Hi, our customers pack food and household goods in small plants. They can't find people to stack cartons all day, and a fenced robot cell doesn't fit their space. I want a six-axis collaborative palletizing arm, sold complete with its stand and a carton gripper, at 2,000 a year. It carries 10 kg at 1,300 mm reach, gripper included. Cartons weigh up to 7 kg, have closed tops from 400 x 250 mm, and are up to 300 mm tall. It must carry one over a 1,450 mm stack, 900 mm out from the stand's centre.

The stand sits between two pallets, on at most 700 x 1,000 mm of floor. It gets wheeled between lines, so for moving I want the arm's mounting face below 750 mm. Floors are concrete and we may drill them. Two people must be able to lift the arm off, so 33 kg at most. Base and shoulder turn at 120°/s, the rest at 180°/s, ideally a full turn either way. Repeat to ±0.2 mm, seal the arm to IP54. People work right beside it (ISO/TS 15066), and if power or air fails it holds its pose and keeps the carton. Our control box gives 48 V, 18 A and a two-wire bus; plants have air at 4 bar. The tool face is ISO 9409-1-50-4-M6. The arm also has to fit existing mounts: four M8 on a 170 mm circle, with two 8 mm dowels.

We're a robot builder with a good machine shop, and we buy in castings and mouldings. No single die or mould may cost over €40,000, and assembly is a small crew with hand tools. Aim for €11,000 build cost for the lot.

The designer's answer:

## What the top of the stack asks

To carry a 300 mm carton over a 1,450 mm stack, the gripper's contact face must reach 1,750 mm, 900 mm out. Gripper and last wrist hang 202 mm below the wrist's first axis, so that axis must reach 1,952 mm.

Reach is 612 + 572.3 + 115.7 = 1,300 mm. The load alone puts 10 × 9.81 × 1.3 = 128 N m on the shoulder. With the arm's own weight I estimate 236 N m there and 108 at the elbow.

## Main choices

| Question | Taken | Rejected, and why |
|---|---|---|
| Stand | Telescopic column, 450 mm stroke | Fixed pedestal: the mounting face would have to stand at about 924 mm, and 750 is the limit for moving |
| Elbow | Forearm beside the upper arm | Both in one plane: the tubes meet when folded. An offset of 127.8 mm leaves 30.8 mm between them |
| Gear | Strain wave | Planetary: 3 arcmin of backlash is 1.1 mm at 1,300 mm |
| Gripper | Vacuum, from above | Side clamps: they need gaps between stacked cartons |
| Housings | Gravity die casting | Milling from solid wastes metal and machine hours. A pressure die can't draw a steel core from the side branch, which widens behind its screw ring |

Retracted, the mounting face stands at 651 mm; raised, at 1,101 mm. The column is bought, since developing one would serve neither the cost aim nor the crew. Each stage pushes 1,500 N. The loaded arm asks about 550 N, and glide friction at full stretch perhaps 500 more.

## One joint in three sizes

Six different joints would mean six sets of dies. One design in three sizes covers all axes: large for base and shoulder, medium for the elbow, small for the wrists. Each has a frameless motor, a hollow strain wave gear of ratio 101 and a crossed roller bearing that carries the next link.

| Joint | Asked, N m | Motor × 101 × 0.7, rounded down | Gear, mean / repeated peak |
|---|---|---|---|
| Base, shoulder | 236 (shoulder) | 3.5 N m gives 245 | 281 / 433 |
| Elbow | 108 | 1.6 N m gives 112 | 140 / 204 |
| Wrists | 14, tool down (10 kg and the last wrist's 2.4 kg, 116 mm out) | 0.5 N m gives 35 | peak 82 |

The high-torque gear series is needed in the two larger sizes. At 120°/s the large motor runs at 20 × 101 = 2,020 rpm.

Gear and bearing carrier share one bore in the housing, so motor shaft and gear are centred by a single chucking. An Oldham coupling takes up 0.2 mm of what error remains.

Without current, a spring drops a pin between the six arms of a wheel on the motor shaft. Disc springs clamp that wheel, so it slips and limits the blow on the pin. Slip is set near 5.6, 2.8 and 0.8 N m, tried on each joint and trimmed by shims.

## Light links, joined with a flat spanner

The upper tube is 108 × 4 mm aluminium. At the shoulder's peak of 330 N m its bored end, 3.5 mm thick, sees about 11 MPa, so stiffness sets the diameter: a 60 mm tube of the same wall would be 6.4 times as soft. The forearm is 86 × 3 mm. End flanges are bonded in over 28 mm, with a pin that clocks them while the glue cures.

Modules join through keyholes. Screws are set loosely, their heads pass the holes, the module twists about 10 mm to a stop, and one M3 screw locks the angle. The screws are then tightened from the side. This keeps the bore free for wires and needs only hand tools.

## Wires through turning joints

Supply and bus run from board to board through the hollow shafts. A slip ring in each joint would cost money and length, so the wires twist. In the large joints 180 mm lies free on the axis: a full turn is 360 / 0.18 = 2,000°/m, against an estimated 2,020 for the wire. Two supply pairs of 9 A reach the elbow; one fused pair feeds the wrists. The air hose is strapped outside, with a loop at the elbow. Robot cable and hose hang in a loop behind the column for its stroke.

## Holding the carton, and the floor

Eight 40 mm cups of 42 N give 336 N against 69 N of carton, 4.9 times. They span 320 × 196 mm, inside the smallest carton. The air valve is open without current and the vent valve shut, so a power cut keeps the vacuum. If the air fails, non-return flaps hold it only briefly, as carton board leaks: a tank with check valve and pressure switch must feed the ejector until the carton is set down, its size found by test. A power cut can stop the compressor too, so a battery at the control box must then power that set-down.

The whole weighs 151.7 kg. About the feet's axes, 278 mm from the centre, that resists 1,488 N × 0.278 = 414 N m. A brake stop with the column raised may tip with 880 N m, so the stand works anchored. Each foot then sees (880 − 414) / 0.556 / 2 = 0.42 kN of lift, and over a corner the worst one 0.61 kN. The lug's lever makes that 0.61 × 73 / 18 = 2.5 kN at the anchor, which is rated at 6 kN.

## Pieces, materials and processes

| Pieces | Material | Process, and what it asks |
|---|---|---|
| Joint housings, elbow counterpart | A356 | Gravity die cast, machined, powder coated; 2 mm fillets in the core |
| Lids | ASA | Moulded, 2.2 mm wall, 2.5° draft |
| Output, tube, base and tool flanges; bearing carriers | 6061-T6 | Turned, then milled or drilled |
| Arm tubes, cable tubes | 6063-T6 | Bought tube, ends machined |
| Motor shafts | C45 | Turned, hardened, ground |
| Brake wheels, disc springs | C45 | Cut from sheet or strip, hardened |
| Cover plates | 5052 | Laser cut |
| Slide rings | PTFE | Turned |
| Flat rings, screw bands, rail bumpers | NBR | Moulded small, stretched on |
| Wire guides | Acetal | Moulded |
| Lid gaskets | Foam | Die cut |
| Boards | FR4 | Etched, reflowed |
| Platform, head plate | S235 | Laser cut, drilled |
| Column foot, gripper plate | 6061-T6 | Laser cut |
| Gripper adapter, manifold | 6061-T6 | Turned; milled |
| Suction rails | 6063-T6 | Extruded with their channel |

Gears, motors, encoders, bearings, seals, solenoids, column, castors, feet, cups, ejector and valves are bought.

## Assembly and service

Each joint is built and tried on the bench: motor, shaft and gear from the output side, then brake, board and encoders from the lid side. 2,000 arms a year are 12,000 joints, so the crew's hours for each have to be worked out. The stand is levelled and anchored, the base flange bolted on, and the arm built upward. Wires are plugged in, lids closed, gripper and hose added last. A joint is changed by pulling plugs, taking out the M3 locking screws and loosening the flange screws. The base flange holds its own wires, so the arm lifts off as one unit.

## Check against the brief

| Target | Verdict |
|---|---|
| 10 kg at 1,300 mm | Not shown: shoulder and elbow have only about 4 % of lasting torque in hand, on estimated weights and efficiency. A hot run at full load must prove it, or the motors must grow |
| 7 kg carton | Met: 7.7 kg remain beside the 2.3 kg gripper |
| Carton over the stack, 900 mm out | Met: about 1,065 mm out at 1,750 mm height, arm straight |
| Floor 700 x 1,000 mm | Met: 616 x 902 mm over the feet, cables aside |
| Mounting face below 750 mm | Met: 651 mm |
| Arm up to 33 kg | Met: 28.9 kg estimated |
| 120 and 180°/s | Not shown: at these speeds the motors' back-EMF takes 40 of the 48 V, and whether the rest drives full torque has to be worked out. A large joint at full load and speed draws 16 A, so two at once exceed the 18 A supply and moves must be planned |
| Full turn either way | Missed: the elbow stops at ±168°, where the wrist nears the shoulder. The hose limits the other joints, set on site. Does that do for stacking? A full turn needs the forearm outside the shoulder's lid, and bigger wrists, as a 6 mm hose doesn't fit beside the wires in their 6.5 mm guides. |
| ±0.2 mm, IP54, contact forces | The first two are to be tested. Contact forces are missed, as full speed will fail: 10 kg at 1.3 × 2.09 = 2.7 m/s carry 37 J, and ISO/TS 15066 allows a few. Safety scanners must slow the arm near people, to a tested speed, at a cost in pace and money. How many it takes, and where, so that no stack hides a person, has to be worked out |
| Holds pose and carton | Missed for the carton if the air fails, until tank and battery are fitted: their sizes have to be worked out from the time, air and current that a set-down takes. The rest is to be tested. The shoulder can turn up to 60° / 101 = 0.6° before its pin catches, under 14 mm at full reach |
| 48 V, 18 A control box | Missed until the column's driver and converter are added: its motors need 24 V and 16 A, so their driver stands beside the box, on the same bus, with a converter from the box's 48 V. That takes 24 × 16 / 48 = 8 A, or 9 A with a tenth lost, and leaves the arm 9 A to hold still |
| 4 bar air | To be tested: the ejector is rated at 4 bar, and the long 4 mm bore of the hose takes some of it. If the vacuum suffers, a wider hose or an ejector for less pressure must go in |
| Tool face, mount | Sizes agree: four M6 on 50 mm, 63 mm spigot, 31.5 mm recess, 6 mm pin; four holes for M8 on 170 mm. The two 8 mm dowels stand on that circle, 150° and 330° counterclockwise from a screw, seen from above: do your mounts have them there? The fits of both faces still need tolerances |
| €11,000; no die or mould over €40,000 | Not costed: parts, labour and each die must be priced before release. Shared joints, gravity dies and the bought column serve it |

Weak spots still open:
- The wires' twist margin is about 1 % in base and shoulder and 5 % in the first two wrists, on an estimate. Cycling them must bear it out, or they need more free length.
- The column bears 250 N m while moving, hardly more than the stretched arm asks, so the controller blocks the lift until the arm is bent and still. How far it must bend has to be worked out.
- The large and medium brakes slip only at 5.6 × 101 = 566 and 2.8 × 101 = 283 N m, above their gears' repeated peaks. The gear supplier must accept that as a rare event, or the slip must be set lower.
- Unanchored, the stand may only be rolled, with column down and arm folded. A torque wrench, sent with the stand and set to the anchor maker's figure, proves the anchors' grip. What is missed is a guard against running it loose: a switch beside each anchor, pressed by its seated head, must keep arm and column dead until all four are down. Its mount on the sole, clear of the socket that drives the anchor, and the way of its wires to the stop circuit have to be worked out.

The model that follows doesn't have the anchor switches, scanners, air tank, battery, or the column's driver and converter, and they hold up its release.

design.py (build123d, millimetres) builds the pieces and their assembly, and ends with product, the parts list, where each made piece names the folder of its shop programs. Its other words: bodies: what moves as one, the first standing still; joins: how the copies of a body hold; joints: a tree, each at 0 in the pose drawn; stops: copies that meet at the end of a range; couples: gears, screws, belts and cables; springs: their two ends; cables: drawn only; order: each copy with the way it comes from, and how far; show: about six seconds of the product at work; yearly: how many are made in a year; spec: the ratings, loads, sizes and flows of such a product; drives: what moves each axis; tools: tool points with their payload; harnesses: wires and cables with their ends, holds and runs, cut to length; tolerances: datums, sizes and fits that matter, by piece. Part 1 of 4:

FILE: design.py
"""Six-axis collaborative palletizing arm, 10 kg at 1300 mm, on a telescopic lifting column, with a vacuum gripper."""

from functools import cache
from math import acos, asin, atan2, cos, degrees, radians, sin, tan

from build123d import *


# ---------------------------------------------------------------- axes and pose
SHOULDER_HEIGHT = 127.3  # mounting face to J2
UPPER_ARM = 612  # J2 to J3
FOREARM = 572.3  # J3 to J4
WRIST_OFFSET = 163.9  # J5 beside J1
TOOL_OFFSET = 92.2  # J5 to the tool face
RATIO = 101  # 200 teeth in 202, rigid ring as output
BASE_TURN = 124  # bearing of the shoulder axis
SHOULDER_LEAN = 52  # upper arm from upright
ELBOW_BEND = 90
ELBOW_LIMIT = 168  # the controller allows 360, but at 169 the first wrist meets the shoulder
TOOL_TURN = 180 - BASE_TURN  # squares the gripper to the pallet, with the connector behind

# ---------------------------------------------------------------- standard parts
PITCH = {2: 0.4, 3: 0.5, 4: 0.7, 5: 0.8, 6: 1, 8: 1.25, 10: 1.5, 16: 2}
TAP_DRILL = {3: 2.5, 4: 3.3, 5: 4.2, 6: 5, 8: 6.8, 10: 8.5, 16: 14}
CLEARANCE = {3: 3.4, 4: 4.5, 5: 5.5, 6: 6.6, 8: 9, 10: 11}
CAP_HEAD = {3: 5.5, 4: 7, 5: 8.5, 6: 10, 8: 13}
HEX_HEAD = {4: (7, 2.8), 6: (10, 4)}  # across flats, height
WASHER = {4: (8, 0.8), 6: (12, 1.6)}  # diameter, thickness: ISO 10673 type S on M4, since the normal 9 would not pass the keyholes, and type N on M6
SUNK_HEAD = 2.24  # ISO 10642 head, in diameters
PIPE, PIPE_PITCH, PIPE_DRILL = 9.73, 0.907, 8.8  # G1/8
CIRCLIP = {22: (1.2, 21), 28: (1.5, 26.6), 32: (1.5, 30.3)}  # DIN 471: thickness, groove
KEY, KEY_LENGTH, KEY_DEPTH = 3, 8, 1.8  # DIN 6885
CLIP_BAND, CLIP_WIDTH, CLIP_SCREW, CLIP_LEGS = 1.2, 10, 10, 2.6  # nylon P-clips: the band, the screw beside the cable, the height of both legs
BEARING_WIDTH, BEARING_SECTION, SEAL_WIDTH, SEAL_SECTION = 7, 6, 4, 3.5  # series 618; slim lip seal
WAVE_HEIGHT, WAVE_SQUEEZE = 1.5, 0.2  # the bearing's spring is 2.8 high when free, and drawn nearly as fitted
END_FLOAT, END_STOP = 0.2, 1  # the rear bearing's room toward the lid, and the ledge that stops it
SHIM, SHIM_D = 1, {22: 32, 28: 40, 32: 45}  # DIN 988
TUBE_WALL, TUBE_BEARING = 1.5, 4  # the cable tube at its journal, and the width of its bearing, series 67
LEAD_IN = 0.5
SLIP, GEAR_SLIP, PORT_SLIP = 0.02, 0.008, 0.05  # radial play of a pilot: on a ground part, of gear and bearing carrier in their common bore, between modules
BOND, LAP_BOND, RETAIN = 0.04, 0.1, 0.01  # glue lines of motor and arm tubes; film of retaining compound in a bearing seat
PIN_GRIP, BEARING_GRIP, TUBE_GRIP, SEAL_GRIP = 0.03, 0.012, 0.04, 0.2  # press fits, on the diameter
TUBE_PLAY, NOSE_PLAY, TRACK_PLAY, CLIP_PLAY = 0.02, 0.008, 0.1, 0.1  # the cable tube in its bearing, the shaft in its hubs, the seal track in the bearing that passes it, a circlip in its groove

# ---------------------------------------------------------------- what all joints share
SPIGOT, ALIGN_AT, ALIGN_DEPTH = 7, 3.5, 3  # pilot of a flange; the alignment screw behind the face, and its hole in the pilot
ALIGN_SPOT, ALIGN_SINK = 6, 0.8  # spot face under that screw's head
RIM_SHOWN = 2  # bright edge of a flange
RING_WALL = 2  # flat ring and slide ring; the flat ring is squeezed endwise by 10 to 12 %
RUBBER_GRIP = 0.35  # a side; the maker moulds rings and bands 2 to 3 % small and stretches them on
GEAR_SCREWS = 12
GEAR_START = 180 / GEAR_SCREWS
GEAR_ANGLES = [GEAR_START * (2 * k + 1) for k in range(GEAR_SCREWS)]
WEB, TUBE_BOSS, TUBE_STEP = 4, 4, 0.5  # output flange: its web under the seal, the wall round the cable tube, and the tube's shoulder
GUIDE_SEAT, GUIDE_STEP, GUIDE_GRIP = 8, 0.25, 0.1  # the wires' bush in the cable tube: depth, step and press of its seat
GUIDE_WALL, GUIDE_MOUTH, GUIDE_DRAFT = 1.5, 2, 0.6
CAM_FLOAT, CAM_HUB, CAM_CROSS, CAM_DOG = 0.2, (2.6, 1.5), (6.5, 3), (4, 1.2)  # the wave generator's Oldham coupling: radial travel, the hub's wall and flange, the cross ring, its dogs
ROOF, BOSS = 4, 10  # wall over the motor, and its bearing boss
POSTS = (60, 180, 300)  # board posts and lid screws
POST_D, RIB, CAST_FILLET = 7.5, 3, 2
MOTOR_LEADS_AT, READER_AT, BRAKE_AT, BRAKE_SOCKET_AT = 88, 207, 252, 281
HEAT_PAD, BRIDGE_INSET = (7, 40, 3), 7.5  # between the bridge's transistors and a plinth of the housing; their row behind the motor socket
BOARD, STANDOFF, PLATE = 1.6, 16, 2
NOTCH, NOTCH_DEPTH = 11, 6  # wire ways at the board's edge
SOCKET_INSET = 9.5  # from the board's edge
SINGLE, DOUBLE = ("+48V", "GND", "BUS_A", "BUS_B"), ("+48V", "GND", "BUS_A", "+48V", "GND", "BUS_B")  # link sockets by pin; the supply is doubled but in the forearm
FUSED = "+48V_FUSED"  # what the elbow's board gives the wrists, and a wrist's board the tool
TOOL_PINS = (("AI2", "white"), ("AI3", "brown"), ("DI1", "green"), ("DI0", "yellow"), ("+24V", "grey"), ("DO1", "pink"), ("DO0", "blue"), ("GND", "red"))
PIN_PITCH, PIN_HOLE, PINS = 2, 0.8, 5  # legs of the encoder heads
STAR, STAR_ARMS, STAR_LIFT, STAR_ROOT, STAR_TIP = 2, 6, 1.5, 9, 2  # the arms taper from their root to the radius of their tip
BRAKE_STROKE, BRAKE_NOSE, BRAKE_COLLAR = 4.5, 6, 14
BRAKE_BUSH, BRAKE_SEAT, BRAKE_LUG = 10, 10.03, 18  # the pin's hardened bush, DIN 179, is bonded into its lug, since a press would pinch the bearing seat beside it
BRAKE_TAIL, BRAKE_FLOAT = 2, 0.5  # the pin's tail, and its room a side in the solenoid
BRAKE_KNOB, KNOB_H, KNOB_AT = 7, 4, STANDOFF + PLATE + BRAKE_STROKE + 2  # the knob that lifts the pin by hand
KNOB_THREAD = 3  # blind, so that the knob tightens on the tail's end
SOLENOID_D, SOLENOID_H, SOLENOID_THREAD = 14, 14, 10
GROMMET_HOLE = 13
SUPPLY_GRIP, WIDE_GRIP, NARROW_GRIP = 4.2, 2.6, 1.9  # bores of the grommets, just under the bundles
GROMMET_GRIP = 3  # length of the neck at the top of a cone grommet
HUB, HUB_FLAT, HUB_SCREW_AT, DISC_SCREW_Z, RING_SCREW_Z = 3, 0.2, 160, 4, 3.3  # wall of the encoder hubs, and their set screws, which bear on flats
DISC_SEAT, RING_NOSE = 2, 1.5  # the shaft's shoulder over the board; the nose by which the magnetic ring stands on the tube's bearing
GASKET, GASKET_FITTED = 3, 2  # closed-cell foam, drawn at its free thickness
LID_WALL, LID_DRAFT, LID_BEAD, LID_CROWN, LID_POCKET = 2.2, 2.5, 3, 14, 7.6  # the crown is in radii
LID_LIP, LID_SEAM, LID_REBATE = 1.5, 0.6, 0.4  # the bead stands out beyond the housing and hangs down round the gasket
LID_RELIEF, LID_RIB, LID_PANEL = 0.7, 4, 15  # raised on the deep side of a wrist's lid
LID_FILLET, LID_FLOOR_FILLET = LID_WALL / 2, 0.8  # where a screw pocket meets wall and crown inside the lid, and round its floor, clear of the screw's head


class Port:
    """A face at which two modules are joined by hexagon screws in keyholes, half of them on each side."""

    def __init__(self, r, bolts, bore, m, per_side, step, plate, screw):
        self.r, self.bolts, self.bore, self.m, self.plate, self.screw = r, bolts, bore, m, plate, screw
        self.angles = [side + (k - (per_side - 1) / 2) * step for side in (90, 270) for k in range(per_side)]
        self.twist = round(degrees(10 / bolts))  # 10 mm from the keyhole's eye to its stop
        self.eye = WASHER[m][0] + 0.5
        self.thread = screw - plate + 1.5 * PITCH[m]
        self.hole = round(self.thread + 2.5 * PITCH[m])
        self.ring = self.hole + 3
        self.gap = plate + WASHER[m][1] + HEX_HEAD[m][1] + 2.4  # room to back the screws off
        self.align = 2 * round((r - bore + 2) / 2)  # length of the alignment screw


LARGE_PORT = Port(r=74.5, bolts=64.5, bore=58, m=6, per_side=5, step=30, plate=4, screw=14)
MEDIUM_PORT = Port(r=57.5, bolts=50, bore=45, m=4, per_side=5, step=30, plate=3, screw=10)
FOREARM_PORT = Port(r=53.5, bolts=46, bore=41, m=4, per_side=5, step=30, plate=3, screw=10)
SMALL_PORT = Port(r=44.5, bolts=38.3, bore=34, m=4, per_side=4, step=36, plate=3, screw=10)


class Sizes:
    def __init__(self, **sizes):
        self.__dict__.update(sizes)


class Joint(Sizes):
    """One size of joint. z runs from the output face toward the lid, +x toward the side port."""

    def __init__(self, **sizes):
        super().__init__(**sizes)
        self.neck_r = self.r - RING_WALL
        self.shoulder = self.gear_top + self.carrier
        self.deck_top = self.shoulder + self.deck
        self.barrel_r = self.motor / 2 + self.wall + 0.5
        self.stack_top = self.roof - 1 - self.winding
        self.stack_low = self.stack_top - self.stack
        self.winding_r = (self.motor + self.air_gap) / 4 - 0.4
        self.bearing_r = self.journal / 2 + BEARING_SECTION
        self.front_bearing = self.shoulder - BEARING_WIDTH
        self.seal_at = self.front_bearing - SEAL_WIDTH - 0.5
        self.cam_low = self.gear_face + 3.5
        self.cam_top = self.cam_low + self.cam
        self.pilot_r = self.pitch_r + 0.8
        self.well_top = self.gear_face - 0.5
        self.well = self.well_top - SEAL_WIDTH
        self.web_at = self.well - WEB
        self.shaft_low = self.well + 0.8
        self.nose_low = self.gear_face + 0.3
        self.guide_r = self.tube / 2 - TUBE_WALL + GUIDE_STEP
        self.boss_top = self.roof + BOSS
        self.star_at = self.boss_top + STAR_LIFT
        self.clip_at = self.star_at + STAR + self.clutch_discs * self.clutch_sheet + self.clutch_cone - self.clutch_squeeze + SHIM
        self.board_at = self.boss_top + 10.5
        self.board_top = self.board_at + BOARD
        self.shaft_top = self.board_top + 7
        self.magnet_at = self.shaft_top + RING_NOSE
        self.disc_bore = self.nose - 1
        self.plate_at = self.board_top + STANDOFF
        self.lid_seat = self.plate_at + PLATE + self.lid_standoff
        self.disc_r = self.brake_r - 8
        self.tube_top = self.magnet_at + 5
        self.dish_r = self.out_bolts - CAP_HEAD[self.m] / 2 - 2.5
        self.bridge_r = self.brake_r + 3
        self.motor_socket_r = self.bridge_r + BRIDGE_INSET if self.heavy else self.board_r - SOCKET_INSET
        self.edge_hole = 9 if self.heavy else 7
        self.relief_r = self.board_r - NOTCH_DEPTH


# Lines: outside; gear; motor and shaft; brake and lid
LARGE = Joint(name="Large", port=LARGE_PORT, r=75.5, centre=90, side=86, blend=10, neck=11, slide=6, skirt=15, flat_ring=10, rim=142, slant=18, top=173, slope=4, edge=7,
              wall=3.5, frame=32, pitch_r=40.6, ring_r=55, gear_r=71, out_bolts=50, gear_bolts=66, m=5, floor=-1, root=3, gear_face=12, gear_flange=23, gear_top=48, cam=14, carrier=6, deck=10, gear_screw=40, out_screw=20,
              motor=85, stack=34, winding=5.5, air_gap=63, rotor_bore=44, amps=15, roof=103, journal=35, nose=32, bore=24.5, tube=20, tube_bearing=27, out_seal=(30, 37),
              brake_r=36, lid_r=63, lid_standoff=18, rib=4.5, clutch_discs=2, clutch_sheet=0.8, clutch_cone=1.2, clutch_squeeze=0.7,
              post_r=48, board_r=62, socket_at=30, bridge_at=132, heavy=True, grip=17, guide=15, sockets={"J1": DOUBLE, "J2": DOUBLE})
MEDIUM = Joint(name="Medium", port=MEDIUM_PORT, r=58.5, centre=69, side=68, blend=9, neck=8, slide=5, skirt=11, flat_ring=6.8, rim=108, slant=19, top=132, slope=6, edge=6,
               wall=3.2, frame=25, pitch_r=31.8, ring_r=42.5, gear_r=55, out_bolts=37.5, gear_bolts=51, m=4, floor=-1, root=3, gear_face=8, gear_flange=14, gear_top=36, cam=11.5, carrier=5, deck=9, gear_screw=35, out_screw=16,
               motor=85, stack=15, winding=5.5, air_gap=63, rotor_bore=38, amps=10.5, roof=69, journal=30, nose=28, bore=20.5, tube=17, tube_bearing=23, out_seal=(25, 32),
               brake_r=31, lid_r=48, lid_standoff=13, rib=3, clutch_discs=2, clutch_sheet=0.6, clutch_cone=1.1, clutch_squeeze=0.6,
               post_r=39, board_r=51, socket_at=26, bridge_at=132, heavy=True, grip=9, guide=25, sockets={"J1": (FUSED, *SINGLE[1:]), "J2": DOUBLE})
# The wrist gear is ordered with a flange of 84 for the catalogue's 90, to go inside its housing
SMALL = Joint(name="Small", port=SMALL_PORT, r=45.5, centre=61.7, side=54, blend=8, neck=8, slide=5, skirt=11.5, flat_ring=7.4, rim=89.6, slant=22, top=117, slope=3, edge=6,
              wall=3.2, frame=20, pitch_r=25.4, ring_r=32.5, gear_r=42, out_bolts=28.8, gear_bolts=38.5, m=3, floor=-3, root=1.5, gear_face=7, gear_flange=15, gear_top=30, cam=10, carrier=4, deck=6, gear_screw=25, out_screw=16,
              motor=60, stack=10, winding=4.5, air_gap=44, rotor_bore=33, amps=3.3, roof=55, journal=25, nose=22, bore=15.5, tube=12, tube_bearing=18, out_seal=(20, 28),
              brake_r=26, lid_r=37, lid_standoff=12, rib=0, clutch_discs=1, clutch_sheet=0.5, clutch_cone=0.9, clutch_squeeze=0.5,
              post_r=29.5, board_r=41, socket_at=24, bridge_at=128, heavy=False, grip=9, guide=1.5, sockets={"J1": (*DOUBLE, FUSED, "GND"), "J2": DOUBLE})

# The elbow counterpart: a medium housing without works, under a medium lid
COUNTER_CENTRE = LARGE.side + LARGE.centre - MEDIUM.centre + SMALL.centre + SMALL.side - WRIST_OFFSET
COUNTER_DROP = MEDIUM.centre - COUNTER_CENTRE
COUNTER = Sizes(name="Counterpart", port=FOREARM_PORT, r=MEDIUM.r, centre=COUNTER_CENTRE, side=MEDIUM.side, blend=MEDIUM.blend, neck=0, rim=MEDIUM.rim - COUNTER_DROP, slant=MEDIUM.slant, wall=3.5)
COUNTER_STANDOFFS = dict(zip(POSTS, (STANDOFF, 40, STANDOFF)))
COUNTER_LID_SEAT = MEDIUM.lid_seat - COUNTER_DROP

# ---------------------------------------------------------------- tubes and their end flanges
BAND, BAND_LIP, TUBE_LAP, TUBE_PIN, TUBE_PIN_LENGTH = 1.5, 1.5, 28, 4, 6


class TubeEnd(Sizes):
    def __init__(self, **sizes):
        super().__init__(**sizes)
        self.root = self.port.bolts - self.port.eye / 2 - 0.5
        self.band_top = self.port.gap + BAND_LIP
        self.shoulder = self.band_top + 2 + self.flare
        self.socket_r = self.tube / 2 - self.wall + 0.5  # the ends of the drawn tube are bored true
        self.lap_r = self.socket_r - LAP_BOND


SHOULDER_END = TubeEnd(name="Shoulder", port=LARGE_PORT, tube=108, wall=4, flare=20)
ELBOW_END = TubeEnd(name="Elbow", port=MEDIUM_PORT, tube=108, wall=4, flare=5)
FOREARM_END = TubeEnd(name="Forearm", port=FOREARM_PORT, tube=86, wall=3, flare=14)
WRIST_END = TubeEnd(name="Wrist", port=SMALL_PORT, tube=86, wall=3, flare=3)
UPPER_SPAN = UPPER_ARM - LARGE.side - MEDIUM.side
FORE_SPAN = FOREARM - COUNTER.side - SMALL.side
UPPER_TUBE = UPPER_SPAN - SHOULDER_END.shoulder - ELBOW_END.shoulder
FORE_TUBE = FORE_SPAN - FOREARM_END.shoulder - WRIST_END.shoulder

# ---------------------------------------------------------------- base flange
BASE_R, BASE_FOOT, BASE_CONE, BASE_H = 95, 14, 24, SHOULDER_HEIGHT - LARGE.centre
BASE_BOLTS, BASE_HOLE, BASE_SEAT, BASE_POCKET = 85, 8.5, 10, 18  # four M8 on a 170 circle
BASE_DOWEL, BASE_DOWELS, BASE_DOWEL_DEPTH, BASE_SLOT = 8, (150, 330), 9, 4  # a hole and a slot
BASE_SOCKET_AT, BASE_SOCKET_Z, BASE_FLAT, BASE_FLAT_WIDTH, BASE_SOCKET = 45, 15, 75, 30, 16
BASE_CLOCK = 45  # bearing of the alignment screw, above the socket
BASE_RELIEF, BASE_FLOOR, BASE_LEDGE, BASE_LEDGE_R = 1.5, 4, 6.5, 30  # the floor's underside and top, and the ledge round it that carries the wires' clip
BASE_CLIP, BASE_CLIP_BORE = (0, 34), 4  # that clip, with the socket toward +x

# ---------------------------------------------------------------- tool flange: ISO 9409-1-50-4-M6
TOOL_H = TOOL_OFFSET - SMALL.centre
ISO_SPIGOT, ISO_SPIGOT_H, ISO_RECESS, ISO_RECESS_H, ISO_BOLTS, ISO_PIN = 63, 6.5, 31.5, 6, 25, 6
TOOL_FLOOR, TOOL_LEDGE, TOOL_LEDGE_R = 12.5, 14.5, 26  # heights over the tool face
TOOL_BOARD_R, TOOL_BOARD_FLAT, TOOL_BOARD_BOLTS, TOOL_BOARD_SCREWS = 33.4, 27, 29.5, (90, 180, 270)
TOOL_TIE_AT, TOOL_TIE_HOLE, TOOL_TIE_SPAN = -7, 2.8, 6  # holes in the board for the wires' cable tie
TOOL_SOCKET_Z, TOOL_FLAT, TOOL_FLAT_H = 15.5, 42, 14

# ---------------------------------------------------------------- stand
PLATFORM = (600, 800, 25)  # it is rolled with the column down and the arm folded, and works anchored
PLATFORM_CORNER, EDGE_BREAK = 10, 0.5  # the cut edges of platform and head plate are chamfered
CASTOR_H, CASTOR_WHEEL, CASTOR_TRAIL, CASTOR_BOLTS, CASTOR_AT = 128, 100, 38, (60, 80), (185, 320)
JACK, JACK_AT, JACK_LENGTH = 16, (278, 378), 151  # bolt-down feet at the corners
ANCHOR, ANCHOR_LENGTH, ANCHOR_AT, SOLE = 10, 80, 55, 6  # a concrete screw through each foot's sole, where a drill passes the platform
DECK = CASTOR_H + PLATFORM[2]
FOOT, FOOT_T = 170, 12
HEAD, HEAD_CORNER, HEAD_T = 192, 14, 12

# The lifting column is bought as one unit, and stands retracted. Heights count from its underside.
# Raised, it brings the cups to 1860 at 960 from its axis: a carton's height over a pallet stacked to 1450
COLUMN_H, STAGE_STROKE = 474, 225
COLUMN, COLUMN_CORNER, COLUMN_WALL, COLUMN_STEP = 165, 22, 4, 8.5  # the outer tube; each next one is a step narrower all round
COLUMN_TUBES = ((16, 423), (22, 438), (34, COLUMN_H))  # ends of the outer, middle and inner tube
COLUMN_END, COLUMN_BOLTS, HEAD_BOLTS = 20, 67, 46  # its end plates, with four M10 each
WIPER, GLIDE, GLIDE_PLAY = 7, 30, 0.02  # heights of the black collars and of the glides between the tubes
LIFT_AT, LIFT_DECK, LIFT_TUBE, LIFT_ROD, LIFT_NUT = 28, 8, 40, 28, (34, 20)  # two screw actuators stand on the middle tube's deck
LIFT_GEARBOX, LIFT_MOTOR = (50, 100, 40), (48, 110)
LIFT_LOW = COLUMN_TUBES[1][0] + LIFT_DECK
LIFT_LENGTH = COLUMN_H - 2 * LIFT_LOW
COLUMN_GLAND, COLUMN_CLIP, COLUMN_NUT = (40, 40), (-20, 170), 3  # x and height, on its back, of its own lead and of the rivet nut for the robot cable's clip
ROBOT_CABLE, CABLE_RISE = 9, 25  # the cable climbs through that clip at this angle
MOUNT = DECK + FOOT_T + COLUMN_H + HEAD_T

# ---------------------------------------------------------------- gripper
ADAPTER_R, ADAPTER_H, ADAPTER_BOLTS, ADAPTER_SEAT = 35, 18, 30, 9
MANIFOLD, MANIFOLD_SHIFT, MANIFOLD_CORNER = (116, 64, 28), -10, 8
GRIPPER_BOLTS = (24, 156, 204, 336)
EJECTOR_D, EJECTOR_THREAD, EJECTOR_LENGTH, INLET_AT, SWITCH_AT = 12, 16, 92, -56, 24
SIDE_PORT, SIDE_WAY, SIDE_WAY_AT = 11, 3, 21.5  # depth of the ports of switch and vent valve, and the ways that lead on past the bolts to the gallery
CROSS_PLATE = (80, 196, 8)
RAIL, RAIL_AT, RAIL_BORE_Z, RAIL_BOLTS, RAIL_PORT = (330, 30, 20), 78, 12.5, (28, 9.5), -72
CUPS = (-140, -90, 90, 140)
BUMPER_WALL, BUMPER_END, BUMPER_LAP, BUMPER_EDGE = 3, 7, 12, 5  # soft caps on the ends of the rails, rounded for contact with people (ISO/TS 15066)
CUP_D, CUP_H = 40, 36
HOSE, INLET_TURN, VALVE_COIL = 6, 180, 39
UPPER_STRAP_AT = ((45, 185), (290, 150))  # along the tube, and round it
FORE_STRAP_AT = ((40, 15), (425, 90))
STRAP_WIDTH, STRAP_T, STRAP_HEAD, STRAP_SADDLE = 5, 1.3, (5, 7, 8), (4, 10, 12)

UP = (Align.CENTER, Align.CENTER, Align.MIN)
DOWN = (Align.CENTER, Align.CENTER, Align.MAX)
OUTWARD = (Align.MIN, Align.CENTER, Align.MIN)
FLIP = Rot(180, 0, 0)


# ---------------------------------------------------------------- helpers
def polar(r, angle, z=0):
    return (r * cos(radians(angle)), r * sin(radians(angle)), z)


def turned(angle):
    return Rot(0, 0, angle)


def lifted(z):
    return Pos(0, 0, z)


def radial(r, angle, z):
    """A place on a cylinder, with z pointing outward."""
    return turned(angle) * Pos(r, 0, z) * Rot(0, 90, 0)


def corners(x, y, z=0):
    return [(x, y, z), (-x, y, z), (-x, -y, z), (x, -y, z)]


def side_port(j):
    """The side face of a housing: z outward, x toward the lid."""
    return Location(Plane((j.side, 0, j.centre), (0, 0, 1), (1, 0, 0)))


def rim_plane(j, offset=0):
    return Plane(Location((0, 0, j.rim), (0, -j.slant, 0))).offset(offset)


def bridge_place(j):
    return turned(j.bridge_at) * Pos(j.bridge_r, 0, 0)


def section_of(*points):
    """Half a section about z, from (r, z) points; a third number chamfers that corner."""
    outline = []
    for before, point, after in zip(points[-1:] + points[:-1], points, points[1:] + points[:1]):
        here = Vector(point[:2])
        outline += [here + (Vector(other[:2]) - here).normalized() * point[2] for other in (before, after)] if len(point) > 2 else [here]
    with BuildSketch(Plane.XZ) as half:
        with BuildLine():
            Polyline(*outline, close=True)
        make_face()
    return half.sketch


@cache
def tapped(m, thread, hole):
    """What a blind tapped hole removes below z = 0."""
    with BuildPart() as tool:
        Cylinder(m / 2, thread, align=DOWN)
        Cylinder(TAP_DRILL[m] / 2, hole, align=DOWN)
    return tool.part


@cache
def reamed(d, depth):
    """What a reamed hole and its drill remove below z = 0."""
    drill = round(d - 0.17, 1) / 2
    with BuildPart() as tool:
        revolve(section_of((0, 0), (d / 2, 0), (d / 2, -depth), (drill, -depth), (drill, -depth - 0.6), (0, -depth - 0.6 - drill * tan(radians(20)))), Axis.Z)
    return tool.part


def keyholes(port):
    with BuildSketch() as holes:
        for angle in port.angles:
            SlotArc(Edge.make_circle(port.bolts, start_angle=angle, end_angle=angle + port.twist), CLEARANCE[port.m])
            with Locations(polar(port.bolts, angle + port.twist)):
                Circle(port.eye / 2)
    return holes.sketch


@cache
def port_cuts(port):
    """What is machined into a port below its face: pilot bore, screw threads and the alignment thread."""
    with BuildPart() as cuts:
        revolve(section_of((0, 0), (port.bore + LEAD_IN, 0), (port.bore, -LEAD_IN), (port.bore, -SPIGOT - 0.5), (0, -SPIGOT - 0.5)), Axis.Z)
        with Locations(*[polar(port.bolts, a) for a in port.angles]):
            add(tapped(port.m, port.thread, port.hole))
        with Locations(radial(port.r - ALIGN_SINK, 0, -ALIGN_AT)):
            Cylinder(1.5, port.r - port.bore + 1, align=DOWN)
            Cylinder(ALIGN_SPOT / 2, 5, align=UP)
    return cuts.part


def make_ring(bore, outside, height):
    with BuildPart() as ring:
        Cylinder(outside / 2, height, align=UP)
        Hole(bore / 2)
    return ring.part


# ---------------------------------------------------------------- housings
@cache
def housing_skin(j, stock=0):
    """Barrel and side branch, blended, and cut off at a slant under the lid."""
    with BuildPart() as skin:
        with Locations((0, 0, -30)):
            Cylinder(j.r, j.rim + 90, align=UP, rotation=(0, 0, 180))
        with Locations(radial(0, 0, j.centre)):
            Cylinder(j.port.r, j.side + stock, align=UP)
        fillet([e for e in skin.edges() if e.geom_type not in (GeomType.CIRCLE, GeomType.LINE)], j.blend)
        split(bisect_by=Plane.XY.offset(j.neck - stock))
        split(bisect_by=rim_plane(j, stock), keep=Keep.BOTTOM)
    return skin.part


def branch_room(j):
    """The hollow of the side branch: narrow in the screw ring, wide behind it."""
    port, wide = j.port, j.port.r - j.wall - 1
    with BuildPart() as room:
        revolve(section_of((0, 20), (port.bore - 1.2, 20), (port.bore - 1.2, -port.ring), (wide, -port.ring - 4), (wide, -j.side), (0, -j.side)), Axis.Z)
    return side_port(j) * room.part


def rib_section(j):
    """A rib on a wall at x = 0, with rounded roots."""
    with BuildSketch() as rib:
        Rectangle(1, RIB + 2 * CAST_FILLET + 1, align=(Align.MIN, Align.CENTER))
        Rectangle(j.rib, RIB, align=(Align.MAX, Align.CENTER))
        fillet(rib.vertices().group_by(Axis.X)[1].sort_by(lambda v: abs(v.Y))[:2], CAST_FILLET)
    return rib.sketch


@cache
def housing_room(j, stock=0):
    """The cored space under the lid and in the branch, round the motor barrel, posts and ribs."""
    with BuildPart() as room:
        with Locations((0, 0, j.deck_top - 0.1)):
            Cylinder(j.r - j.wall, j.rim + 50 - j.deck_top, align=UP, rotation=(0, 0, 180))
        fillet(room.edges().sort_by(Axis.Z)[0], CAST_FILLET)
        add(branch_room(j))
        revolve(section_of((0, 0), (j.r, 0), (j.r, j.deck_top, 2), (j.barrel_r, j.deck_top, 1.5), (j.barrel_r, j.roof + ROOF, 1), (j.bearing_r + 3, j.roof + ROOF, 1),
                           (j.bearing_r + 3, j.boss_top + stock), (0, j.boss_top + stock)).rotate(Axis.Z, 180), Axis.Z, mode=Mode.SUBTRACT)
        with BuildSketch(Plane.XY.offset(j.deck_top - 1)):  # board posts
            with PolarLocations(j.post_r, len(POSTS), POSTS[0]):
                Circle(POST_D / 2)
        extrude(amount=j.board_at + stock - j.deck_top + 1, mode=Mode.SUBTRACT)
        with BuildSketch(Plane.XY.offset(j.deck_top - 1)):  # lug that holds the brake pin's bush
            SlotCenterPoint(polar(j.brake_r - 4, BRAKE_AT), polar(j.brake_r, BRAKE_AT), BRAKE_LUG)
        extrude(amount=j.boss_top + stock - j.deck_top + 1, mode=Mode.SUBTRACT)
        if j.heavy:  # plinth that takes the motor bridge's heat
            with BuildSketch(Plane(lifted(j.roof) * bridge_place(j))):
                RectangleRounded(*HEAT_PAD[:2], 3)
            extrude(amount=j.board_at - HEAT_PAD[2] + stock - j.roof, mode=Mode.SUBTRACT)
        if j.rib:
            for angle in [side * (97.5 + 15 * k) for side in (1, -1) for k in range(5)]:
                high = j.rim + j.r * cos(radians(angle)) * tan(radians(j.slant)) - 4
                extrude(turned(angle) * Pos(j.r - j.wall + 0.2, 0, j.deck_top - 1) * rib_section(j), amount=high - j.deck_top, mode=Mode.SUBTRACT)
        with Locations(turned(MOTOR_LEADS_AT) * Pos(j.winding_r - 2.5, 0, j.roof - 3)):  # window for the motor leads
            Box(j.barrel_r - j.winding_r + 4, NOTCH, ROOF + 5, align=OUTWARD)
    return room.part


def housing_bore(j):
    """Seats of gear, stator, rear bearing and its spring, all stepped from the output side, as (r, z)."""
    ledge, lip, stop, spring = j.bearing_r - END_STOP, j.bearing_r - 3.5, j.roof + BEARING_WIDTH + END_FLOAT, j.roof + BEARING_WIDTH + WAVE_HEIGHT
    return [(j.gear_r, j.neck, LEAD_IN), (j.gear_r, j.shoulder), (j.motor / 2 + BOND, j.shoulder, LEAD_IN), (j.motor / 2 + BOND, j.stack_top), (j.motor / 2 - 1, j.stack_top),
            (j.motor / 2 - 1, j.roof), (j.bearing_r + RETAIN, j.roof, LEAD_IN), (j.bearing_r + RETAIN, stop), (ledge, stop), (ledge, spring), (lip, spring), (lip, j.boss_top + 2)]


@cache
def make_housing(j):
    with BuildPart() as housing:
        add(housing_skin(j))
        add(housing_room(j), mode=Mode.SUBTRACT)
        revolve(section_of((0, 0), (j.side + 5, 0), (j.side + 5, j.skirt), (j.neck_r, j.skirt), (j.neck_r, j.neck, 0.3), *housing_bore(j), (0, j.boss_top + 2)).rotate(Axis.Z, 170), Axis.Z, mode=Mode.SUBTRACT)
        with Locations((0, 0, j.shoulder)), PolarLocations(j.gear_bolts, GEAR_SCREWS, GEAR_START):
            Cylinder(j.m / 2, j.deck, align=UP, mode=Mode.SUBTRACT)
        with Locations(*[polar(j.post_r, a, j.board_at) for a in POSTS]):
            add(tapped(3, 5.5, 7), mode=Mode.SUBTRACT)
        with Locations(polar(j.brake_r, BRAKE_AT, j.boss_top)):
            add(reamed(BRAKE_SEAT, BOSS + 1), mode=Mode.SUBTRACT)
        with Locations(side_port(j)):
            add(port_cuts(j.port), mode=Mode.SUBTRACT)
    return housing.part


@cache
def counterpart_room(stock=0):
    j, port = COUNTER, MEDIUM_PORT
    with BuildPart() as room:
        revolve(section_of((0, -20), (port.bore - 1.2, -20), (port.bore - 1.2, port.ring), (j.r - j.wall, port.ring + 4), (j.r - j.wall, j.rim + 50), (0, j.rim + 50)).rotate(Axis.Z, 170), Axis.Z)
        with BuildPart():
            add(branch_room(j))
            Cylinder(j.r, port.ring - 1, align=UP, rotation=(0, 0, 180), mode=Mode.SUBTRACT)  # the elbow's screw ring runs through
        for angle, standoff in COUNTER_STANDOFFS.items():  # bosses for the lid's standoffs
            with BuildSketch(Plane.XY.offset(COUNTER_LID_SEAT - standoff - 12)):
                SlotCenterPoint(polar(j.r, angle), polar(MEDIUM.lid_r, angle), POST_D)
            extrude(amount=11, mode=Mode.SUBTRACT)
            with Locations(polar(MEDIUM.lid_r, angle, COUNTER_LID_SEAT - standoff + stock)):
                Cylinder(POST_D / 2 - 0.25, 5, align=DOWN, mode=Mode.SUBTRACT)
    return room.part


def make_counterpart():
    with BuildPart() as housing:
        add(housing_skin(COUNTER))
        add(counterpart_room(), mode=Mode.SUBTRACT)
        with Locations(side_port(COUNTER)):
            add(port_cuts(FOREARM_PORT), mode=Mode.SUBTRACT)
        with Locations(turned(180) * FLIP):
            add(port_cuts(MEDIUM_PORT), mode=Mode.SUBTRACT)
        with Locations(*[polar(MEDIUM.lid_r, a, COUNTER_LID_SEAT - h) for a, h in COUNTER_STANDOFFS.items()]):
            add(tapped(3, 7, 9), mode=Mode.SUBTRACT)
    return housing.part


# ---------------------------------------------------------------- lids
def lid_dome(j, inset):
    """A drafted cone under a shallow crown; it stands off centre so that it meets the slanted rim all round."""
    lean, crown, below, above = tan(radians(LID_DRAFT)), LID_CROWN * j.r, 30, 45
    r = j.r - 0.6 - inset
    with BuildPart() as dome:
        axis = Pos(j.r * tan(radians(j.slant)) * lean, 0, j.rim)
        revolve(axis * section_of((0, -below), (r + below * lean, -below), (r - above * lean, above), (0, above)), Axis(axis))
        with Locations(lifted(j.top) * Rot(0, -j.slope, 0) * lifted(-crown) * Rot(90, 0, 0)):
            Cylinder(crown - inset, 4 * j.r, mode=Mode.INTERSECT)
        fillet(dome.faces().filter_by(GeomType.CYLINDER).edges(), j.edge - inset)
    return dome.part


def lid_pockets(j, floor, width, corner):
    """Three drafted screw pockets with rounded floors, open to the outside."""
    reach, high = 15, 30
    with BuildPart() as pockets:
        for angle in POSTS:
            for z, w in ((floor, width), (floor + high, width + 2 * high * tan(radians(LID_DRAFT)))):
                with BuildSketch(Plane.XY.offset(z)):
                    SlotCenterPoint(polar(j.lid_r + reach, angle), polar(j.lid_r, angle), w)
            loft(ruled=True)
        fillet(pockets.edges().group_by(Axis.Z)[0], corner)
    return pockets.part


def rim_band(j, *rows):
    """A body that follows the slanted rim, through rows of (height over it, radius)."""
    with BuildPart() as band:
        for offset, r in rows:
            with BuildSketch(Plane(lifted(offset / cos(radians(j.slant))) * Location(rim_plane(j)))):
                Ellipse(r / cos(radians(j.slant)), r)
        loft(ruled=True)
    return band.part


def lid_relief(j):
    """A rib under the far screw, and a panel beside it."""
    low = j.rim - j.r * tan(radians(j.slant))
    with BuildPart() as relief:
        for angle, width, top in ((POSTS[1], LID_RIB, j.lid_seat + LID_WALL + 1), (READER_AT, LID_PANEL, j.plate_at + PLATE)):
            with BuildSketch(Plane(turned(angle) * Location(Plane.YZ.offset(j.r - 6)))), Locations((0, low)):
                Trapezoid(width, top - low, 88.5, align=(Align.CENTER, Align.MIN))
            extrude(amount=8)
        add(lid_dome(j, -LID_RELIEF), mode=Mode.INTERSECT)
    return relief.part


@cache
def lid_skin(j):
    bead, top = j.r + LID_LIP, GASKET_FITTED + LID_BEAD
    with BuildPart() as skin:
        add(lid_dome(j, 0))
        if j is SMALL:
            add(lid_relief(j))
        split(bisect_by=rim_plane(j, GASKET_FITTED))
        add(rim_band(j, (LID_SEAM, bead), (top - 0.6, bead - 0.1), (top, bead - 0.6)))
        add(lid_pockets(j, j.lid_seat + LID_WALL, LID_POCKET, LID_FLOOR_FILLET), mode=Mode.SUBTRACT)
    return skin.part


@cache
def lid_room(j):
    with BuildPart() as room:
        add(lid_dome(j, LID_WALL))
        add(lid_pockets(j, j.lid_seat, LID_POCKET + 1.6 * LID_WALL, LID_WALL), mode=Mode.SUBTRACT)
        fillet(room.edges(Select.NEW), LID_FILLET)
        add(rim_band(j, (0, j.r + LID_REBATE + 0.1), (GASKET_FITTED, j.r + LID_REBATE)))  # the gasket's seat
        with Locations(*[polar(j.lid_r, a, j.lid_seat) for a in POSTS]):
            Cylinder(1.8, LID_WALL, align=UP)
    return room.part


def make_lid(j):
    with BuildPart() as lid:
        add(lid_skin(j))
        add(lid_room(j), mode=Mode.SUBTRACT)
    return lid.part


def make_lid_gasket(j):
    with BuildPart() as gasket:
        with BuildSketch():
            for r, mode in ((j.r, Mode.ADD), (j.r - j.wall, Mode.SUBTRACT)):
                Ellipse(r / cos(radians(j.slant)), r, mode=mode)
        extrude(amount=GASKET)
    return gasket.part


# ---------------------------------------------------------------- made pieces inside a joint
def make_output_flange(j):
    """Hub, keyhole plate and spigot are one solid ring, with the gear's screws sunk into it, and a well for the seal on the motor shaft's end."""
    port = j.port
    hub, socket, boss, seal = j.ring_r - 0.2, j.tube / 2, j.tube / 2 + TUBE_BOSS, j.out_seal[1] / 2
    with BuildPart() as flange:
        revolve(section_of((socket, -SPIGOT, LEAD_IN), (port.bore - PORT_SLIP, -SPIGOT, LEAD_IN), (port.bore - PORT_SLIP, 0), (port.r, 0, 0.3), (port.r, RIM_SHOWN),
                           (j.neck_r, RIM_SHOWN), (j.neck_r, port.plate, 0.3), (hub, port.plate), (hub, j.gear_face), (j.pilot_r - GEAR_SLIP, j.gear_face), (j.pilot_r - GEAR_SLIP, j.gear_face + 2, LEAD_IN),
                           (j.pilot_r - 3, j.gear_face + 2), (j.pilot_r - 3, j.well_top), (seal, j.well_top, LEAD_IN), (seal, j.well), (socket, j.well, 0.3)), Axis.Z)
        fillet(flange.edges().filter_by(GeomType.CIRCLE).filter_by_position(Axis.Z, port.plate - 0.1, port.plate + 0.1).sort_by(SortBy.RADIUS)[0], j.root)
        with BuildSketch(Plane.XY.offset(-SPIGOT)):
            Circle(j.dish_r)
            Circle(boss, mode=Mode.SUBTRACT)
        extrude(amount=SPIGOT + j.web_at, mode=Mode.SUBTRACT)
        extrude(keyholes(port), amount=port.plate, dir=(0, 0, 1), mode=Mode.SUBTRACT)
        with Locations(lifted(-SPIGOT) * FLIP), PolarLocations(j.out_bolts, GEAR_SCREWS, GEAR_START):
            CounterBoreHole(CLEARANCE[j.m] / 2, CAP_HEAD[j.m] / 2 + 0.5, SPIGOT + j.floor)
        with Locations(radial(port.bore, 0, -ALIGN_AT)):
            Cylinder(1.6, ALIGN_DEPTH, align=DOWN, mode=Mode.SUBTRACT)
    return flange.part


def hub_flat(r, z):
    """What the cutter takes off a round for a set screw."""
    with BuildPart() as cut:
        with Locations(radial(r - HUB_FLAT, 0, z)):
            Box(3, 10, 2, align=UP)
    return cut.part


def make_cable_tube(j):
    """Its foot is pressed into the output flange up to a shoulder; its journal floats endwise in the bearing."""
    way, body, foot, journal = j.tube / 2 - TUBE_WALL, j.tube / 2 + TUBE_STEP, (j.tube + TUBE_GRIP) / 2, (j.tube - TUBE_PLAY) / 2
    seat, neck = GUIDE_SEAT - SPIGOT, j.shaft_top - TUBE_BEARING - 1
    with BuildPart() as tube:
        revolve(section_of((j.guide_r, -SPIGOT, 0.3), (foot, -SPIGOT, 0.3), (foot, j.well), (body, j.well), (body, neck), (journal, neck), (journal, j.tube_top, 0.3), (way, j.tube_top, 0.4),
                           (way, seat), (j.guide_r, seat)).rotate(Axis.Z, 180), Axis.Z)
        add(hub_flat(journal, j.magnet_at + RING_SCREW_Z - 0.3), mode=Mode.SUBTRACT)
    return tube.part


def make_wire_guide(j):
    """A bell-mouthed bush that keeps the wires off the cable tube's edge, and on the axis beyond it. Its shoulder lies on z = 0."""
    bore, seat, head, top, lean = j.guide_r - GUIDE_WALL, j.guide_r + GUIDE_GRIP / 2, j.tube / 2, GUIDE_SEAT - 0.5, tan(radians(GUIDE_DRAFT))
    with BuildPart() as guide:
        revolve(section_of((bore + (j.guide + top) * lean, -j.guide), (head - j.guide * lean, -j.guide), (head, 0), (seat, 0), (seat, top, 0.4), (bore, top, 0.6)), Axis.Z)
        fillet(guide.edges().filter_by(GeomType.CIRCLE).group_by(Axis.Z)[0].sort_by(SortBy.RADIUS)[0], GUIDE_MOUTH)
    return guide.part


def make_motor_shaft(j):
    """Two seals shut the gear's grease in: the carrier's runs behind the wave generator, and the output flange's on the shaft's end."""
    bore, nose, journal, seat = j.bore / 2, (j.nose - NOSE_PLAY) / 2, (j.journal + BEARING_GRIP) / 2, j.rotor_bore / 2 - BOND
    track, disc, socket, end = (j.journal - TRACK_PLAY) / 2, j.disc_bore / 2 - SLIP, (j.tube_bearing - BEARING_GRIP) / 2, j.out_seal[0] / 2
    clip, groove = CIRCLIP[j.nose][0] + CLIP_PLAY, CIRCLIP[j.nose][1] / 2
    ledge, flank, step = j.star_at - SHIM, j.clip_at - CLIP_PLAY, j.board_top + DISC_SEAT  # the brake's circlip bears on its groove's upper flank
    with BuildPart() as shaft:
        revolve(section_of((bore, j.shaft_low), (end - 0.5, j.shaft_low), (end, j.shaft_low + 1), (end, j.nose_low), (nose, j.nose_low, LEAD_IN),
                           (nose, j.cam_low - clip), (groove, j.cam_low - clip), (groove, j.cam_low), (nose, j.cam_low), (nose, j.cam_top),
                           (track, j.cam_top, LEAD_IN), (track, j.front_bearing), (journal, j.front_bearing),
                           (journal, j.shoulder), (journal + 1.8, j.shoulder), (journal + 1.8, j.stack_low - 1), (seat, j.stack_low - 1, LEAD_IN), (seat, j.stack_top),
                           (seat + 1.5, j.stack_top), (seat + 1.5, j.stack_top + 2), (journal + 1.8, j.stack_top + 2), (journal + 1.8, j.roof), (journal, j.roof), (journal, ledge, 0.3), (nose, ledge),
                           (nose, flank), (groove, flank), (groove, flank + clip), (nose, flank + clip), (nose, step), (disc, step), (disc, j.shaft_top, 0.3),
                           (socket, j.shaft_top, 0.3), (socket, j.shaft_top - TUBE_BEARING), (bore, j.shaft_top - TUBE_BEARING)).rotate(Axis.Z, 180), Axis.Z)
        add(hub_flat(disc, j.board_top + DISC_SCREW_Z), mode=Mode.SUBTRACT)
        with BuildSketch(Plane(radial(j.nose / 2 - KEY_DEPTH, 0, j.cam_low + j.cam / 2))):
            SlotOverall(KEY_LENGTH, KEY)
        extrude(amount=KEY, mode=Mode.SUBTRACT)
    return shaft.part


def make_bearing_carrier(j):
    lip, seal, hub, pilot = j.journal / 2 + 1, j.journal / 2 + SEAL_SECTION, j.bearing_r + 3, j.gear_r - GEAR_SLIP
    with BuildPart() as carrier:
        revolve(section_of((lip, j.seal_at - 1), (hub, j.seal_at - 1, 1), (hub, j.gear_top), (pilot, j.gear_top, 0.3), (pilot, j.shoulder, LEAD_IN), (j.bearing_r + RETAIN, j.shoulder, LEAD_IN),
                           (j.bearing_r + RETAIN, j.front_bearing), (seal, j.front_bearing, LEAD_IN), (seal, j.seal_at), (lip, j.seal_at)), Axis.Z)
        with PolarLocations(j.gear_bolts, GEAR_SCREWS, GEAR_START):
            Hole(CLEARANCE[j.m] / 2)
    return carrier.part


def make_brake_wheel(j):
    """A slim ring with tapered arms, which spring as they strike the pin. From full speed the wheel itself brings 0.20, 0.27 or 0.13 J.
    The elbow's blow is the hardest: 2.8 kN, with 1260 MPa in the wheel, 340 in the pin and 150 under the edge of its bush."""
    ring, tip = SHIM_D[j.nose] / 2 + 0.5, j.brake_r - BRAKE_NOSE / 2 - 0.5 - STAR_TIP
    root = Vector(ring - 2 - tip, STAR_ROOT / 2)  # from the tip's centre
    touch = Vector(polar(STAR_TIP, degrees(atan2(root.Y, root.X) - acos(STAR_TIP / root.length))))
    with BuildPart() as star:
        with BuildSketch() as outline:
            Circle(ring)
            with PolarLocations(tip, STAR_ARMS, 180 / STAR_ARMS):
                Polygon((root.X, -root.Y), (touch.X, -touch.Y), (touch.X, touch.Y), (root.X, root.Y), align=None)
                Circle(STAR_TIP)
            fillet(outline.vertices().filter_by(lambda v: abs(v.Y) > 0.01 and Vector(v).length < ring + 0.01), 3)
            Circle(j.nose / 2 + 0.15, mode=Mode.SUBTRACT)
        extrude(amount=STAR)
    return star.part


def make_brake_spring(j):
    """A disc spring at its free height; the large and medium joints nest two. Fitted they give 1170, 660 or 230 N at 1240, 1120 or 1170 MPa, under the steel's 1400.
    They work near the crest of their curve, where 0.15 of height changes the force by a tenth. The wheel slips at 5.6, 2.8 or 0.8 N m;
    that is tried on each joint, and trimmed by the upper shim, in steps of 0.1."""
    inner, outer = j.nose / 2 + 0.2, SHIM_D[j.nose] / 2
    with BuildPart() as spring:
        revolve(section_of((inner, 0), (outer, j.clutch_cone), (outer, j.clutch_cone + j.clutch_sheet), (inner, j.clutch_sheet)), Axis.Z)
    return spring.part


def encoder_legs(j):
    """Where the rows of legs of the optical reader and of the magnetic sensor stand on the board."""
    return [turned(READER_AT) * Pos(j.disc_r + 4, 0, 0), Pos(j.disc_r + 2, 0, 0)]


def make_drive_board(j):
    with BuildPart() as board:
        with BuildSketch():
            Circle(j.board_r)
            Circle(j.nose / 2 + 1.5, mode=Mode.SUBTRACT)
            with Locations(*[turned(a) * Pos(j.board_r, 0, 0) for a in (0, MOTOR_LEADS_AT)]):
                RectangleRounded(2 * NOTCH_DEPTH, NOTCH, 3, mode=Mode.SUBTRACT)
            with Locations(*[polar(j.post_r, a) for a in POSTS]):
                Circle(1.6, mode=Mode.SUBTRACT)
            with Locations(polar(j.brake_r, BRAKE_AT)):
                Circle(SOLENOID_THREAD / 2 + 0.1, mode=Mode.SUBTRACT)
            with Locations(*encoder_legs(j)), GridLocations(0, PIN_PITCH, 1, PINS):
                Circle(PIN_HOLE / 2, mode=Mode.SUBTRACT)
        extrude(amount=BOARD)
    return board.part


def make_cover_plate(j):
    ear = 4.5
    with BuildPart() as plate:
        with BuildSketch() as outline:
            RegularPolygon(j.lid_r + 2 * ear, len(POSTS), rotation=POSTS[0])
            fillet(outline.vertices(), ear)
            if not j.heavy:  # room for the eight-way plug
                with Locations(polar(j.board_r - SOCKET_INSET, j.socket_at)):
                    Circle(SOCKET_INSET, mode=Mode.SUBTRACT)
            SlotCenterPoint((j.relief_r / 2, 0), (j.relief_r, 0), j.edge_hole + 5)  # forked tongue that relieves the wires from the side port
            with Locations((j.relief_r, 0)):
                Circle(j.edge_hole / 2, mode=Mode.SUBTRACT)
                Rectangle(j.edge_hole, j.edge_hole - 3, align=(Align.MIN, Align.CENTER), mode=Mode.SUBTRACT)
            Circle(GROMMET_HOLE / 2, mode=Mode.SUBTRACT)
            with Locations(polar(j.brake_r, BRAKE_AT)):
                Circle(BRAKE_KNOB / 2 + 1.5, mode=Mode.SUBTRACT)
            for r in (j.post_r, j.lid_r):
                with PolarLocations(r, len(POSTS), POSTS[0]):
                    Circle(CLEARANCE[3] / 2, mode=Mode.SUBTRACT)
        extrude(amount=PLATE)
    return plate.part


def make_slide_ring(j):
    """It pushes back wholly onto the housing's neck, which leaves 5.4 (M6) or 4.2 (M4) over the washers for a spanner."""
    return make_ring(2 * j.neck_r + 0.1, 2 * j.r - 1, j.slide - RIM_SHOWN)


def make_flat_ring(j):
    return make_ring(2 * (j.neck_r - RUBBER_GRIP), 2 * j.r, j.flat_ring)

# ---------------------------------------------------------------- tubes
def make_tube_flange(end):
    port, top = end.port, end.shoulder + TUBE_LAP
    mouth, throat = min(port.bore, end.root) - 3.5, end.lap_r - 2.5
    turn_in = (end.band_top + 2, end.shoulder) if throat < mouth else (end.shoulder, end.shoulder + 8)
    with BuildPart() as flange:
        revolve(section_of((mouth, -SPIGOT, LEAD_IN), (port.bore - PORT_SLIP, -SPIGOT, LEAD_IN), (port.bore - PORT_SLIP, 0), (port.r, 0, 0.3), (port.r, RIM_SHOWN), (port.r - 1, RIM_SHOWN), (port.r - 1, port.plate),
                           (end.root, port.plate), (end.root, port.gap), (port.r - 1, port.gap), (port.r - 1, end.band_top), (port.r, end.band_top), (port.r, end.band_top + 2),
                           (end.tube / 2, end.shoulder), (end.lap_r, end.shoulder), (end.lap_r, top, 1), (throat, top), (throat, turn_in[1]), (mouth, turn_in[0])), Axis.Z)
        extrude(keyholes(port), amount=port.plate, dir=(0, 0, 1), mode=Mode.SUBTRACT)
        for r, z, d in ((port.bore, -ALIGN_AT, 3.2), (end.lap_r, end.shoulder + TUBE_LAP / 2, TUBE_PIN - PIN_GRIP)):
            with Locations(radial(r, 0, z)):
                Cylinder(d / 2, 8, align=DOWN, mode=Mode.SUBTRACT)
    return flange.part


def make_screw_band(end):
    return make_ring(2 * (end.port.r - 1 - RUBBER_GRIP), 2 * (end.port.r - 1 + BAND), end.band_top - RIM_SHOWN)


def make_tube(end, length):
    r, deep = end.tube / 2, TUBE_LAP + 1
    with BuildPart() as tube:
        revolve(section_of((end.socket_r, 0, LEAD_IN), (r, 0), (r, length), (end.socket_r, length, LEAD_IN), (end.socket_r, length - deep), (r - end.wall, length - deep),
                           (r - end.wall, deep), (end.socket_r, deep)).rotate(Axis.Z, 180), Axis.Z)
        with Locations(*[radial(end.tube / 2, 0, z) for z in (TUBE_LAP / 2, length - TUBE_LAP / 2)]):  # pins clock the flanges while the bond cures
            Cylinder(TUBE_PIN / 2, 8, align=DOWN, mode=Mode.SUBTRACT)
    return tube.part


# ---------------------------------------------------------------- base and tool flanges
def clip_screw_place():
    return turned(BASE_SOCKET_AT) * Pos(BASE_CLIP[0], BASE_CLIP[1] + CLIP_SCREW, BASE_LEDGE)


def make_base_flange():
    """Its floor shuts the arm and holds the wires, so that the arm comes off its mount as one unit."""
    port, room = LARGE_PORT, LARGE_PORT.bore - 1
    with BuildPart() as base:
        revolve(section_of((0, BASE_RELIEF), (room, BASE_RELIEF), (room, 0, LEAD_IN), (BASE_R, 0, LEAD_IN), (BASE_R, BASE_FOOT), (port.r, BASE_CONE), (port.r, BASE_H, 0.3), (room, BASE_H),
                           (room, BASE_LEDGE), (BASE_LEDGE_R, BASE_LEDGE), (BASE_LEDGE_R - 8, BASE_FLOOR), (0, BASE_FLOOR)).rotate(Axis.Z, 20), Axis.Z)
        with Locations(clip_screw_place()):
            Hole(2, BASE_LEDGE)
        with Locations(lifted(BASE_H) * turned(BASE_CLOCK)):
            add(port_cuts(port), mode=Mode.SUBTRACT)
        with BuildSketch(Plane.XY.offset(BASE_SEAT)):
            with PolarLocations(BASE_BOLTS + 10, 4):
                SlotCenterToCenter(20, BASE_POCKET)
        extrude(amount=BASE_H, mode=Mode.SUBTRACT)
        with PolarLocations(BASE_BOLTS, 4):
            Hole(BASE_HOLE / 2)
        with Locations(polar(BASE_BOLTS, BASE_DOWELS[0])):
            Hole(BASE_DOWEL / 2, BASE_DOWEL_DEPTH)
        with BuildSketch():
            SlotCenterPoint(polar(BASE_BOLTS, BASE_DOWELS[1]), polar(BASE_BOLTS + BASE_SLOT / 2, BASE_DOWELS[1]), BASE_DOWEL + SLIP)
        extrude(amount=BASE_DOWEL_DEPTH, mode=Mode.SUBTRACT)
        with Locations(radial(BASE_FLAT, BASE_SOCKET_AT, BASE_SOCKET_Z)):
            Box(2 * BASE_H, BASE_FLAT_WIDTH, 30, align=UP, mode=Mode.SUBTRACT)
            Cylinder(BASE_SOCKET / 2, 20, align=DOWN, mode=Mode.SUBTRACT)
    return base.part


def make_tool_flange():
    """The tool face, ISO 9409-1-50-4-M6, lies on z = 0."""
    port = SMALL_PORT
    with BuildPart() as flange:
        revolve(section_of((0, ISO_RECESS_H), (ISO_RECESS / 2, ISO_RECESS_H), (ISO_RECESS / 2, 0, LEAD_IN), (ISO_SPIGOT / 2, 0, LEAD_IN), (ISO_SPIGOT / 2, ISO_SPIGOT_H), (port.r, ISO_SPIGOT_H, 1),
                           (port.r, TOOL_H, 0.3), (port.bore, TOOL_H), (port.bore, TOOL_LEDGE), (TOOL_LEDGE_R, TOOL_LEDGE), (TOOL_LEDGE_R, TOOL_FLOOR), (0, TOOL_FLOOR)).rotate(Axis.Z, 160), Axis.Z)
        with Locations(lifted(TOOL_H)):
            add(port_cuts(port), mode=Mode.SUBTRACT)
        with PolarLocations(ISO_BOLTS, 4, 45), Locations(FLIP):
            add(tapped(6, 8.5, 10.5), mode=Mode.SUBTRACT)
        with Locations((ISO_BOLTS, 0, 0)):
            Hole(ISO_PIN / 2, ISO_PIN + 0.5)
        with Locations(*[polar(ISO_BOLTS, a) for a in (0, *range(45, 360, 90))]):
            Cone(ISO_PIN / 2 + LEAD_IN, ISO_PIN / 2 - LEAD_IN, 2 * LEAD_IN, align=UP, mode=Mode.SUBTRACT)
        with Locations(*[polar(TOOL_BOARD_BOLTS, a, TOOL_LEDGE) for a in TOOL_BOARD_SCREWS]):
            add(tapped(3, 5.5, 7), mode=Mode.SUBTRACT)
        with Locations(radial(TOOL_FLAT, 0, TOOL_SOCKET_Z)):  # flat and M8 x 1 thread of the tool connector
            Box(TOOL_FLAT_H, 40, 5, align=UP, mode=Mode.SUBTRACT)
            Cylinder(4, TOOL_FLAT - port.bore + 2.5, align=DOWN, mode=Mode.SUBTRACT)
            Cylinder(3.5, TOOL_FLAT - TOOL_LEDGE_R + 1, align=DOWN, mode=Mode.SUBTRACT)
    return flange.part


def make_tool_board():
    with BuildPart() as board:
        with BuildSketch():
            Circle(TOOL_BOARD_R)
            with Locations((TOOL_BOARD_FLAT, 0)):
                Rectangle(20, 60, align=(Align.MIN, Align.CENTER), mode=Mode.SUBTRACT)
            with Locations(*[polar(TOOL_BOARD_BOLTS, a) for a in TOOL_BOARD_SCREWS]):
                Circle(1.6, mode=Mode.SUBTRACT)
            with Locations((TOOL_TIE_AT, 0)), GridLocations(0, TOOL_TIE_SPAN, 1, 2):
                Circle(TOOL_TIE_HOLE / 2, mode=Mode.SUBTRACT)
        extrude(amount=BOARD)
    return board.part


# ---------------------------------------------------------------- stand
def castor_bolts():
    return [(x + u, y + v) for x, y, _ in corners(*CASTOR_AT) for u, v, _ in corners(CASTOR_BOLTS[1] / 2, CASTOR_BOLTS[0] / 2)]


def make_platform():
    with BuildPart() as platform:
        with BuildSketch():
            RectangleRounded(*PLATFORM[:2], PLATFORM_CORNER)
        extrude(amount=PLATFORM[2])
        chamfer(platform.edges().filter_by(Plane.XY), EDGE_BREAK)
        with Locations(*castor_bolts()), Locations(FLIP):
            add(tapped(8, 12, 15), mode=Mode.SUBTRACT)
        with Locations(*corners(*JACK_AT, PLATFORM[2])):
            CounterSinkHole(JACK / 2, JACK / 2 + EDGE_BREAK, counter_sink_angle=90)
        with Locations(*corners(COLUMN_BOLTS, COLUMN_BOLTS)):
            Hole(CLEARANCE[10] / 2)
    return platform.part


def make_column_foot():
    with BuildPart() as foot:
        with BuildSketch():
            RectangleRounded(FOOT, FOOT, COLUMN_CORNER)
            with Locations(*corners(COLUMN_BOLTS, COLUMN_BOLTS)):
                Circle(6, mode=Mode.SUBTRACT)
        extrude(amount=FOOT_T)
    return foot.part


def make_head_plate():
    with BuildPart() as head:
        with BuildSketch():
            RectangleRounded(HEAD, HEAD, HEAD_CORNER)
        extrude(amount=HEAD_T)
        chamfer(head.edges().filter_by(Plane.XY), EDGE_BREAK)
        with Locations(*corners(HEAD_BOLTS, HEAD_BOLTS, HEAD_T)):
            CounterSinkHole(CLEARANCE[10] / 2, SUNK_HEAD * 5, counter_sink_angle=90)
        with PolarLocations(BASE_BOLTS, 4):
            Hole(4)
        with Locations(*[polar(BASE_BOLTS, a) for a in BASE_DOWELS]):
            Hole((BASE_DOWEL - PIN_GRIP) / 2)
    return head.part


# ---------------------------------------------------------------- gripper
def make_gripper_adapter():
    """Its upper face, on z = 0, mates with ISO 9409-1-50-4-M6."""
    with BuildPart() as adapter:
        revolve(section_of((0, -ADAPTER_H), (ADAPTER_R, -ADAPTER_H, LEAD_IN), (ADAPTER_R, 0, 1), (ISO_RECESS / 2 - SLIP, 0), (ISO_RECESS / 2 - SLIP, 4, LEAD_IN), (0, 4)), Axis.Z)
        with Locations(lifted(-ADAPTER_H) * FLIP), PolarLocations(ISO_BOLTS, 4, 45):
            CounterBoreHole(CLEARANCE[6] / 2, 5.5, ADAPTER_H - ADAPTER_SEAT)
        with Locations((0, ISO_BOLTS, 0)):
            Hole((ISO_PIN - PIN_GRIP) / 2, ISO_PIN)
        with Locations(*[polar(ADAPTER_BOLTS, a, -ADAPTER_H) for a in GRIPPER_BOLTS]), Locations(FLIP):
            add(tapped(5, 10.5, 13), mode=Mode.SUBTRACT)
    return adapter.part


def manifold_ports():
    """G1/8 ports, z outward: air inlet, two vacuum outlets, vacuum switch, vent valve."""
    _, wide, high = MANIFOLD
    return [Pos(INLET_AT, 0, high / 2), radial(wide / 2, 90, 0), radial(wide / 2, 270, 0), *[Pos(x, 0, 0) * radial(wide / 2, 90, 0) for x in (SWITCH_AT, -SWITCH_AT)]]
